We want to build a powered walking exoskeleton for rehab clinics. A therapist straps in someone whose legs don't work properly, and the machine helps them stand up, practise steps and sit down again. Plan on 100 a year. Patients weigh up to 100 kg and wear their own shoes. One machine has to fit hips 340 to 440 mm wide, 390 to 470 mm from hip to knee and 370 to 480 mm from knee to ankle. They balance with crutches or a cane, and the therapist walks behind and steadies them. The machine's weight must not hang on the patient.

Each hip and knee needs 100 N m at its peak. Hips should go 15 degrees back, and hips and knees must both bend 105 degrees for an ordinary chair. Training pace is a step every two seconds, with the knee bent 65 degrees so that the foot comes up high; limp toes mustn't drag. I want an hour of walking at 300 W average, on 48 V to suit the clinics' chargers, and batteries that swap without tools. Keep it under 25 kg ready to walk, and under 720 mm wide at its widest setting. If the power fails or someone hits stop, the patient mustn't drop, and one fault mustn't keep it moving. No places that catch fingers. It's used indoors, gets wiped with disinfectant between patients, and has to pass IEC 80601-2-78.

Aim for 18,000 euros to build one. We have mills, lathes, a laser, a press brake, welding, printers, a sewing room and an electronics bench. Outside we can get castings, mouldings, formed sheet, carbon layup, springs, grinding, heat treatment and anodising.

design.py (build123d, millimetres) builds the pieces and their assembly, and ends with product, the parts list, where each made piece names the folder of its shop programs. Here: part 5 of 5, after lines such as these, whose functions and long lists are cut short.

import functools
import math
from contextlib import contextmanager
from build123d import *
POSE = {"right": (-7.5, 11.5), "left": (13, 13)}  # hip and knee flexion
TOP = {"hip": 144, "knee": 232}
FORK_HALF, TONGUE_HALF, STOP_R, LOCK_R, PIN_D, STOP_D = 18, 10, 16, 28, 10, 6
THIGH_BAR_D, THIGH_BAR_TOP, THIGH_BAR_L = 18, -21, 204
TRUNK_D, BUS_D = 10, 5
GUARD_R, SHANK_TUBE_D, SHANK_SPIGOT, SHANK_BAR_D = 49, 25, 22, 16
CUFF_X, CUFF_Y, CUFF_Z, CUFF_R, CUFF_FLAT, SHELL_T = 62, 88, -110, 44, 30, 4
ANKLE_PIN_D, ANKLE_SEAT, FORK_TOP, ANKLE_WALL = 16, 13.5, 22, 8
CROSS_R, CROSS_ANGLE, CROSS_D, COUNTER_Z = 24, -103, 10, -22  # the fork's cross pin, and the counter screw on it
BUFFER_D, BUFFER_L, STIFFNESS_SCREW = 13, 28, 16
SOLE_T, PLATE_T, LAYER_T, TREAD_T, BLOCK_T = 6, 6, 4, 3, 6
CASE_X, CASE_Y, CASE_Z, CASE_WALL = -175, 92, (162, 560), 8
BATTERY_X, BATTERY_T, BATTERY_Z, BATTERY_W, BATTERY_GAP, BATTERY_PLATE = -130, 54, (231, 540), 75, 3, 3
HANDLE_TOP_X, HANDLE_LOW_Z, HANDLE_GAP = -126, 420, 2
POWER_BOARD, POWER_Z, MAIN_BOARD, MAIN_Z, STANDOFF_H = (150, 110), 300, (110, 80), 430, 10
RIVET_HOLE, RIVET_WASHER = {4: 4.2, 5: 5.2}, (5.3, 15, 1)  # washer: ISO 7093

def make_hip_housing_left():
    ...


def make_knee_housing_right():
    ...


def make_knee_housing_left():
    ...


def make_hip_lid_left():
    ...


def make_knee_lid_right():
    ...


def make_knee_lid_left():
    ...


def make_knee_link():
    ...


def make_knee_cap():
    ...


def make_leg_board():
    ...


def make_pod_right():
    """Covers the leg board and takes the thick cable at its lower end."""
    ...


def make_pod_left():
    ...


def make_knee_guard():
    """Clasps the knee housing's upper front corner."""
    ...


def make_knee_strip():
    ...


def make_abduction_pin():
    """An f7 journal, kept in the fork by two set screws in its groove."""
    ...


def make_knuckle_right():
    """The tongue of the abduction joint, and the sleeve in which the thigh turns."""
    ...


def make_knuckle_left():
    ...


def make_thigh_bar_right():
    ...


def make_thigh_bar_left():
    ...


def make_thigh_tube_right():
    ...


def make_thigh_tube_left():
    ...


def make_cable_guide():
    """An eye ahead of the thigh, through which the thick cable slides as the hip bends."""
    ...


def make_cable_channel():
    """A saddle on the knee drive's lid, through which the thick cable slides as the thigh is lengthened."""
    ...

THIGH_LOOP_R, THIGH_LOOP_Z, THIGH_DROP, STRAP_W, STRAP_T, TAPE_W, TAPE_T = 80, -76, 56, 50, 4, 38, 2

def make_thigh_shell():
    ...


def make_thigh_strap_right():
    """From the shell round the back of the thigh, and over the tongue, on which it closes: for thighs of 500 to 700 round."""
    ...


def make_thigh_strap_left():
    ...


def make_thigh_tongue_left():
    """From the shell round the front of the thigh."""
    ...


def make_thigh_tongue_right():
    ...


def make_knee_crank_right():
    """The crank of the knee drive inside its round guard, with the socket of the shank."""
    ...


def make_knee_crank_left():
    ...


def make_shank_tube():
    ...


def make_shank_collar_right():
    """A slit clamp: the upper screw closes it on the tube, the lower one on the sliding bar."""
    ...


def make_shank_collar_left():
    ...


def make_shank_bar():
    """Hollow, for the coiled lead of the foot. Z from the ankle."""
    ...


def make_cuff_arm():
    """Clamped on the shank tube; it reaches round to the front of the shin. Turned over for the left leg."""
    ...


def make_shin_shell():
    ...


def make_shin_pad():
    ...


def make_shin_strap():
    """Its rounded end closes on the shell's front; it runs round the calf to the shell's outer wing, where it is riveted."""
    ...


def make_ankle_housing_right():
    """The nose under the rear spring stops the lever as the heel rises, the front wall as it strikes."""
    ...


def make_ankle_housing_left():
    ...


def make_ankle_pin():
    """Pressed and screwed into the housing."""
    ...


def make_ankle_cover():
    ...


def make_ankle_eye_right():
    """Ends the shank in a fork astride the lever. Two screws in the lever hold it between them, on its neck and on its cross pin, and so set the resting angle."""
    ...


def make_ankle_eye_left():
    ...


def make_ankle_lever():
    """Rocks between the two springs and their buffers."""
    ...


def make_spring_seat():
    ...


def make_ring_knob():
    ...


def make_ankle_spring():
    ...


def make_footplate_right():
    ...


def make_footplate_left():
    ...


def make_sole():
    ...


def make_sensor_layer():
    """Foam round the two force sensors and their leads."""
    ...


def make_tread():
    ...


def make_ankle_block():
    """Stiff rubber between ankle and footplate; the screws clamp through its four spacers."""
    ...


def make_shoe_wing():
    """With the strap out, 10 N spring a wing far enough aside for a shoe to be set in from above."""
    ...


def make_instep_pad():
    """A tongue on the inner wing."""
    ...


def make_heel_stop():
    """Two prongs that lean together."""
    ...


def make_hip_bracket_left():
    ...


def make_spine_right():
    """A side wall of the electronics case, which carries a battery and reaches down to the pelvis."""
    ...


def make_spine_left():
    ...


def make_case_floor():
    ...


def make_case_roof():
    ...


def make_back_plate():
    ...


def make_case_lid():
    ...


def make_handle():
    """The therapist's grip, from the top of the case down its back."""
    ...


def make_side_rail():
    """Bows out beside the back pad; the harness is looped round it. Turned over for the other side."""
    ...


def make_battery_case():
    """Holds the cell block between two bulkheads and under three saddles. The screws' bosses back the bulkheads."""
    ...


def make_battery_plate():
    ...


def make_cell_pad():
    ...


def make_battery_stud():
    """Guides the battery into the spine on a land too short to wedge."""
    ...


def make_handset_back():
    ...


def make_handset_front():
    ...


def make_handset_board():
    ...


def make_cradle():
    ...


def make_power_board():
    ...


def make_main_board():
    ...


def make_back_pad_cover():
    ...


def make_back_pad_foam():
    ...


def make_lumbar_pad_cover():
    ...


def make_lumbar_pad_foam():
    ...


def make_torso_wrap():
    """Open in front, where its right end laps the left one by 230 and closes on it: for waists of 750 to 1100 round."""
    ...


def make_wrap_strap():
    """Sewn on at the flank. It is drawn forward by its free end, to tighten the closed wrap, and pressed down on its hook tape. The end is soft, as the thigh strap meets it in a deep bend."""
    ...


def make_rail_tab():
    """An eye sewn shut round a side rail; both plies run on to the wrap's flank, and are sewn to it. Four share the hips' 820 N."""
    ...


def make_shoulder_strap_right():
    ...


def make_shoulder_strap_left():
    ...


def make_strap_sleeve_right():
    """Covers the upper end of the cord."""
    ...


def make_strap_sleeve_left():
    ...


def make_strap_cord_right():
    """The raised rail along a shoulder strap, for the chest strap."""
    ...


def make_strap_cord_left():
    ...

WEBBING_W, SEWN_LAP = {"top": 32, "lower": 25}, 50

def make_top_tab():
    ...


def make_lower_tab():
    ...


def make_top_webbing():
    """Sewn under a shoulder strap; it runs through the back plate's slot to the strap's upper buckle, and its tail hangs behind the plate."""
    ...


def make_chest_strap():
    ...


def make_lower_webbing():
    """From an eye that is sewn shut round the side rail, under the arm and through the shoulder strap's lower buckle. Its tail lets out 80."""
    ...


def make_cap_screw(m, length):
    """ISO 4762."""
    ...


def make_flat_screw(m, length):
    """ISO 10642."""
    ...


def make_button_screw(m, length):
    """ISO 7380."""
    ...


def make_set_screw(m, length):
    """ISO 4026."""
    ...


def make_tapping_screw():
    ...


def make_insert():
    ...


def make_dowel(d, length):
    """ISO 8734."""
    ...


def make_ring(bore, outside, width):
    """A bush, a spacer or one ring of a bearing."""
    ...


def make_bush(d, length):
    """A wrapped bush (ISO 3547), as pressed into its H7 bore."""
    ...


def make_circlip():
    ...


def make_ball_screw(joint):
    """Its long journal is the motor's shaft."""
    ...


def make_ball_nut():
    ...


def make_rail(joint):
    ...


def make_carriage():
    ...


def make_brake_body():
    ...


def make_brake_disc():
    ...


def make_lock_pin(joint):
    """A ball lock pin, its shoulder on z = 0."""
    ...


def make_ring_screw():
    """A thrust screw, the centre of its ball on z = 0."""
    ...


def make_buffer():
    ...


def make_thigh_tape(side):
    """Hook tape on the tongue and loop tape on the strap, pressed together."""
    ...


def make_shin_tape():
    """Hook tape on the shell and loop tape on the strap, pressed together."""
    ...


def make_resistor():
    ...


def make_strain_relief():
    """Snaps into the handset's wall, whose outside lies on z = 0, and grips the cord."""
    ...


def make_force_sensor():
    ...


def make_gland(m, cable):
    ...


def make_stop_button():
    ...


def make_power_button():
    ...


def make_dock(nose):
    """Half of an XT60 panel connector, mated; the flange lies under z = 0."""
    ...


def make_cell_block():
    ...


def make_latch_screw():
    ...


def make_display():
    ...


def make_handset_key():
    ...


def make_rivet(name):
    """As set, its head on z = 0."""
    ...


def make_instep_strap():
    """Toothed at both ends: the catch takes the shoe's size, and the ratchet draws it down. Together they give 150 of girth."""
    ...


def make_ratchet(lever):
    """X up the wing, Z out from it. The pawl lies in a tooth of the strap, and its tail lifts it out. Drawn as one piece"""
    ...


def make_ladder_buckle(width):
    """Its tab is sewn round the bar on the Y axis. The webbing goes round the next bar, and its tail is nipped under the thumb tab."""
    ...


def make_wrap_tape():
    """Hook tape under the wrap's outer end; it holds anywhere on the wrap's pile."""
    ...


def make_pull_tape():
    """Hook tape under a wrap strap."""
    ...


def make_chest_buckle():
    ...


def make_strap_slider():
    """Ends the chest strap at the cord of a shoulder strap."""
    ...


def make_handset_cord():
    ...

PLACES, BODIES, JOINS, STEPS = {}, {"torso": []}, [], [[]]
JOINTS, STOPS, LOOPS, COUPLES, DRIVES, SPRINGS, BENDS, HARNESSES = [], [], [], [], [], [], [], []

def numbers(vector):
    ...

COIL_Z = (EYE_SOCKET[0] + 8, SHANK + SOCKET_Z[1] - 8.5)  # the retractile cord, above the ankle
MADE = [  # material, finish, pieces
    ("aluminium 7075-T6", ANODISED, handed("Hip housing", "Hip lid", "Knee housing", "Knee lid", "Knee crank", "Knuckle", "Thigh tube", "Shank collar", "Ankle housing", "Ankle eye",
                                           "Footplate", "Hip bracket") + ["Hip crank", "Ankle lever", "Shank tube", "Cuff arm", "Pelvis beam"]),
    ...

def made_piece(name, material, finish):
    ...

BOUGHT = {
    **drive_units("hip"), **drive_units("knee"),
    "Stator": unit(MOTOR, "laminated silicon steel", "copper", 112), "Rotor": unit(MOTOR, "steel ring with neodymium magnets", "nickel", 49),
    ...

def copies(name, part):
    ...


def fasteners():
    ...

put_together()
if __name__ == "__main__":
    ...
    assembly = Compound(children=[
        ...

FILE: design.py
        *copies("Circlip", make_circlip()),  # Circlip
        *copies("Cap screw M6x25", make_cap_screw(6, 25)),  # Cap screw M6x25
        *copies("Hip housing left", make_hip_housing_left()),  # Hip housing left
        *copies("Hip bracket left", make_hip_bracket_left()),  # Hip bracket left
        *copies("Hip lid left", make_hip_lid_left()),  # Hip lid left
        *copies("Spine right", make_spine_right()),  # Spine right
        *copies("Battery socket", make_dock(CASE_WALL)),  # Battery socket
        *copies("Button screw M2.5x8", make_button_screw(2.5, 8)),  # Button screw M2.5x8
        *copies("Spine left", make_spine_left()),  # Spine left
        *copies("Cap screw M5x40", make_cap_screw(5, 40)),  # Cap screw M5x40
        *copies("Case floor", make_case_floor()),  # Case floor
        *copies("Case roof", make_case_roof()),  # Case roof
        *copies("Flat screw M3x16", make_flat_screw(3, 16)),  # Flat screw M3x16
        *copies("Gland M16", make_gland(16, TRUNK_D)),  # Gland M16
        *copies("Gland M12", make_gland(12, BUS_D)),  # Gland M12
        *copies("Stop button", make_stop_button()),  # Stop button
        *copies("Power button", make_power_button()),  # Power button
        *copies("Back plate", make_back_plate()),  # Back plate
        *copies("Standoff", make_ring(3, 4.2, STANDOFF_H)),  # Standoff
        *copies("Braking resistor", make_resistor()),  # Braking resistor
        *copies("Button screw M4x10", make_button_screw(4, 10)),  # Button screw M4x10
        *copies("Power board", make_power_board()),  # Power board
        *copies("Main board", make_main_board()),  # Main board
        *copies("Knee housing right", make_knee_housing_right()),  # Knee housing right
        *copies("Knee rail", make_rail("knee")),  # Knee rail
        *copies("Knee carriage", make_carriage()),  # Knee carriage
        *copies("Knee link", make_knee_link()),  # Knee link
        *copies("Knee crank right", make_knee_crank_right()),  # Knee crank right
        *copies("Set screw M4x4", make_set_screw(4, 4)),  # Set screw M4x4
        *copies("Knee ball screw", make_ball_screw("knee")),  # Knee ball screw
        *copies("Knee ball nut", make_ball_nut()),  # Knee ball nut
        *copies("Brake body", make_brake_body()),  # Brake body
        *copies("Brake disc", make_brake_disc()),  # Brake disc
        *copies("Cap screw M3x45", make_cap_screw(3, 45)),  # Cap screw M3x45
        *copies("Thigh tube right", make_thigh_tube_right()),  # Thigh tube right
        *copies("Leg board", make_leg_board()),  # Leg board
        *copies("Button screw M2.5x6", make_button_screw(2.5, 6)),  # Button screw M2.5x6
        *copies("Shank tube", make_shank_tube()),  # Shank tube
        *copies("Flat screw M4x6", make_flat_screw(4, 6)),  # Flat screw M4x6
        *copies("Cuff arm", make_cuff_arm()),  # Cuff arm
        *copies("Cap screw M5x18", make_cap_screw(5, 18)),  # Cap screw M5x18
        *copies("Shank collar right", make_shank_collar_right()),  # Shank collar right
        *copies("Footplate right", make_footplate_right()),  # Footplate right
        *copies("Ankle block", make_ankle_block()),  # Ankle block
        *copies("Ankle spacer", make_ring(5.3, 10, BLOCK_T)),  # Ankle spacer
        *copies("Ankle housing right", make_ankle_housing_right()),  # Ankle housing right
        *copies("Flat screw M5x20", make_flat_screw(5, 20)),  # Flat screw M5x20
        *copies("Sole", make_sole()),  # Sole
        *copies("Ankle pin", make_ankle_pin()),  # Ankle pin
        *copies("Abduction pin", make_abduction_pin()),  # Abduction pin
        *copies("Dowel 10x26", make_dowel(CROSS_D, 26)),  # Dowel 10x26
        *copies("Ankle lever", make_ankle_lever()),  # Ankle lever
        *copies("Bush 16x15", make_bush(ANKLE_PIN_D, 15)),  # Bush 16x15
        *copies("Bush 10x6", make_bush(PIN_D, 6)),  # Bush 10x6
        *copies("Spring seat", make_spring_seat()),  # Spring seat
        *copies("Buffer", make_buffer()),  # Buffer
        *copies("Stiffness screw", make_set_screw(STIFFNESS_SCREW, STIFFNESS_SCREW)),  # Stiffness screw
        *copies("Ankle spring", make_ankle_spring()),  # Ankle spring
        *copies("Ankle eye right", make_ankle_eye_right()),  # Ankle eye right
        *copies("Bush 16x6", make_bush(ANKLE_PIN_D, 6)),  # Bush 16x6
        *copies("Ring screw", make_ring_screw()),  # Ring screw
        *copies("Set screw M3x5", make_set_screw(3, 5)),  # Set screw M3x5
        *copies("Set screw M10x20", make_set_screw(10, 20)),  # Set screw M10x20
        *copies("Ring knob", make_ring_knob()),  # Ring knob
        *copies("Force sensor", make_force_sensor()),  # Force sensor
        *copies("Shank bar", make_shank_bar()),  # Shank bar
        *copies("Cord top plug", make_ring(2.6, SHANK_BAR_D + 1, 8)),  # Cord top plug
        *copies("Cord foot plug", make_ring(2.6, 10, 8)),  # Cord foot plug
        *copies("Retractile cord", make_ring(3.6, 8.8, COIL_Z[1] - COIL_Z[0])),  # Retractile cord
        *copies("Knee lid right", make_knee_lid_right()),  # Knee lid right
        *copies("Set screw M4x8", make_set_screw(4, 8)),  # Set screw M4x8
        *copies("Cap screw M4x20", make_cap_screw(4, 20)),  # Cap screw M4x20
        *copies("Knuckle right", make_knuckle_right()),  # Knuckle right
        *copies("Bush 18x10", make_ring(THIGH_BAR_D, THIGH_BAR_D + 2, 10)),  # Bush 18x10
        *copies("Thigh bar right", make_thigh_bar_right()),  # Thigh bar right
        *copies("Dowel 6x36", make_dowel(6, 36)),  # Dowel 6x36
        *copies("Rotation lock pin", make_lock_pin("rotation")),  # Rotation lock pin
        *copies("Abduction lock pin", make_lock_pin("abduction")),  # Abduction lock pin
        *copies("Cable guide", make_cable_guide()),  # Cable guide
        *copies("Thigh shell", make_thigh_shell()),  # Thigh shell
        *copies("Flat screw M4x10", make_flat_screw(4, 10)),  # Flat screw M4x10
        *copies("Set screw M6x8", make_set_screw(6, 8)),  # Set screw M6x8
        *copies("Cap screw M5x12", make_cap_screw(5, 12)),  # Cap screw M5x12
        *copies("Knee housing left", make_knee_housing_left()),  # Knee housing left
        *copies("Knee crank left", make_knee_crank_left()),  # Knee crank left
        *copies("Thigh tube left", make_thigh_tube_left()),  # Thigh tube left
        *copies("Shank collar left", make_shank_collar_left()),  # Shank collar left
        *copies("Footplate left", make_footplate_left()),  # Footplate left
        *copies("Ankle housing left", make_ankle_housing_left()),  # Ankle housing left
        *copies("Ankle eye left", make_ankle_eye_left()),  # Ankle eye left
        *copies("Knee lid left", make_knee_lid_left()),  # Knee lid left
        *copies("Knuckle left", make_knuckle_left()),  # Knuckle left
        *copies("Thigh bar left", make_thigh_bar_left()),  # Thigh bar left
        *copies("Cable channel", make_cable_channel()),  # Cable channel
        *copies("Pod right", make_pod_right()),  # Pod right
        *copies("Button screw M3x6", make_button_screw(3, 6)),  # Button screw M3x6
        *copies("Knee cap", make_knee_cap()),  # Knee cap
        *copies("Knee guard", make_knee_guard()),  # Knee guard
        *copies("Knee strip", make_knee_strip()),  # Knee strip
        *copies("Thigh tongue right", make_thigh_tongue_right()),  # Thigh tongue right
        *copies("Thigh tongue left", make_thigh_tongue_left()),  # Thigh tongue left
        *copies("Thigh tape right", make_thigh_tape("right")),  # Thigh tape right
        *copies("Thigh tape left", make_thigh_tape("left")),  # Thigh tape left
        *copies("Thigh strap right", make_thigh_strap_right()),  # Thigh strap right
        *copies("Thigh strap left", make_thigh_strap_left()),  # Thigh strap left
        *copies("Shin shell", make_shin_shell()),  # Shin shell
        *copies("Shin pad", make_shin_pad()),  # Shin pad
        *copies("Shin strap", make_shin_strap()),  # Shin strap
        *copies("Shin tape", make_shin_tape()),  # Shin tape
        *copies("Ankle cover", make_ankle_cover()),  # Ankle cover
        *copies("Cover screw M2.5x8", make_button_screw(2.5, 8)),  # Cover screw M2.5x8
        *copies("Sensor layer", make_sensor_layer()),  # Sensor layer
        *copies("Tread", make_tread()),  # Tread
        *copies("Heel stop", make_heel_stop()),  # Heel stop
        *copies("Shoe wing", make_shoe_wing()),  # Shoe wing
        *copies("Button screw M4x6", make_button_screw(4, 6)),  # Button screw M4x6
        *copies("Button screw M4x8", make_button_screw(4, 8)),  # Button screw M4x8
        *copies("Instep pad", make_instep_pad()),  # Instep pad
        *copies("Instep strap", make_instep_strap()),  # Instep strap
        *copies("Ratchet buckle", make_ratchet(True)),  # Ratchet buckle
        *copies("Strap catch", make_ratchet(False)),  # Strap catch
        *copies("Ratchet rivet", make_rivet("Ratchet rivet")),  # Ratchet rivet
        *copies("Strap rivet", make_rivet("Strap rivet")),  # Strap rivet
        *copies("Rivet washer", make_ring(*RIVET_WASHER)),  # Rivet washer
        *copies("Pod left", make_pod_left()),  # Pod left
        *copies("Handset cord", make_handset_cord()),  # Handset cord
        *copies("Case lid", make_case_lid()),  # Case lid
        *copies("Battery plate", make_battery_plate()),  # Battery plate
        *copies("Battery stud", make_battery_stud()),  # Battery stud
        *copies("Flat screw M4x8", make_flat_screw(4, 8)),  # Flat screw M4x8
        *copies("Battery plug", make_dock(BATTERY_PLATE + BATTERY_GAP)),  # Battery plug
        *copies("Cell pad", make_cell_pad()),  # Cell pad
        *copies("Cell block", make_cell_block()),  # Cell block
        *copies("Battery case", make_battery_case()),  # Battery case
        *copies("Insert", make_insert()),  # Insert
        *copies("Latch screw", make_latch_screw()),  # Latch screw
        *copies("Handle spacer", make_ring(5.3, 8, HANDLE_GAP)),  # Handle spacer
        *copies("Handle", make_handle()),  # Handle
        *copies("Cap screw M5x20", make_cap_screw(5, 20)),  # Cap screw M5x20
        *copies("Back pad foam", make_back_pad_foam()),  # Back pad foam
        *copies("Back pad cover", make_back_pad_cover()),  # Back pad cover
        *copies("Lumbar pad foam", make_lumbar_pad_foam()),  # Lumbar pad foam
        *copies("Lumbar pad cover", make_lumbar_pad_cover()),  # Lumbar pad cover
        *copies("Side rail", make_side_rail()),  # Side rail
        *copies("Cap screw M4x22", make_cap_screw(4, 22)),  # Cap screw M4x22
        *copies("Torso wrap", make_torso_wrap()),  # Torso wrap
        *copies("Rail tab", make_rail_tab()),  # Rail tab
        *copies("Wrap strap", make_wrap_strap()),  # Wrap strap
        *copies("Top webbing", make_top_webbing()),  # Top webbing
        *copies("Shoulder strap right", make_shoulder_strap_right()),  # Shoulder strap right
        *copies("Strap cord right", make_strap_cord_right()),  # Strap cord right
        *copies("Strap sleeve right", make_strap_sleeve_right()),  # Strap sleeve right
        *copies("Ladder buckle 32", make_ladder_buckle(WEBBING_W["top"])),  # Ladder buckle 32
        *copies("Ladder buckle 25", make_ladder_buckle(WEBBING_W["lower"])),  # Ladder buckle 25
        *copies("Top tab", make_top_tab()),  # Top tab
        *copies("Lower tab", make_lower_tab()),  # Lower tab
        *copies("Wrap tape", make_wrap_tape()),  # Wrap tape
        *copies("Pull tape", make_pull_tape()),  # Pull tape
        *copies("Lower webbing", make_lower_webbing()),  # Lower webbing
        *copies("Chest strap", make_chest_strap()),  # Chest strap
        *copies("Strap slider", make_strap_slider()),  # Strap slider
        *copies("Shoulder strap left", make_shoulder_strap_left()),  # Shoulder strap left
        *copies("Strap cord left", make_strap_cord_left()),  # Strap cord left
        *copies("Strap sleeve left", make_strap_sleeve_left()),  # Strap sleeve left
        *copies("Chest buckle", make_chest_buckle()),  # Chest buckle
        *copies("Cradle", make_cradle()),  # Cradle
        *copies("Handset back", make_handset_back()),  # Handset back
        *copies("Handset board", make_handset_board()),  # Handset board
        *copies("Handset key", make_handset_key()),  # Handset key
        *copies("Display", make_display()),  # Display
        *copies("Handset front", make_handset_front()),  # Handset front
        *copies("Strain relief", make_strain_relief()),  # Strain relief
        *copies("Tapping screw", make_tapping_screw()),  # Tapping screw
    ])
    settings = {f"{side} {joint}": 0 for side in POSE for joint in ("abduction", "rotation", "thigh length")}  # locked for walking
    gait = [
        {"right hip": 45, "right knee": 65, "right ankle": -6, "left hip": -12, "left knee": -9, "left ankle": 2},
        {"right hip": 20.5, "right knee": 10, "right ankle": -10, "left hip": -20.5, "left knee": -8, "left ankle": 10},
        {"right hip": 9, "right knee": 3, "right ankle": -5, "left hip": 26, "left knee": 62, "left ankle": 6},
        {"right hip": 0, "right knee": 0, "right ankle": 0, "left hip": 0, "left knee": 0, "left ankle": 0},
    ]
    product = {
        "name": "Lower limb walking exoskeleton",
        "yearly": 100,
        "pieces": {**{name: made_piece(name, material, finish) for material, finish, names in MADE for name in names}, **BOUGHT, **fasteners()},
        "bodies": BODIES, "joints": JOINTS, "stops": STOPS, "loops": LOOPS, "couples": COUPLES, "drives": DRIVES,
        "joins": JOINS,
        "springs": SPRINGS,
        "bends": BENDS,
        # Each leg carries the thigh, and the shank and foot, of a wearer of 100 kg.
        "tools": [{"on": f"{name}-{k}", "at": numbers((place * Pos(0, 0, r)).position), "payload_kg": kg}
                  for name, r, kg in (("Thigh shell", THIGH_LOOP_R, 10), ("Shin shell", CUFF_R, 6)) for k, place in enumerate(PLACES[name], 1)],
        "order": STEPS[0],
        "harnesses": HARNESSES,
        "balances": True,  # it walks, and its wearer keeps the balance with a cane
        "stands": False,  # it is worn, and hangs on a hook between sessions
        "show": [{"move": {**move, **settings}, "seconds": 1.5} for move in gait],
        "carries": [{"on": ["Tread-1", "Tread-2"], "newtons": 1000}],  # a wearer of 100 kg
        "spec": {"grams": 24900, "volts": 48, "watts": 300, "run_hours": 1,
                 "loads": [{"joint": f"{side} {joint}", "newton_metres": 100} for side in POSE for joint in TOP]},
    }
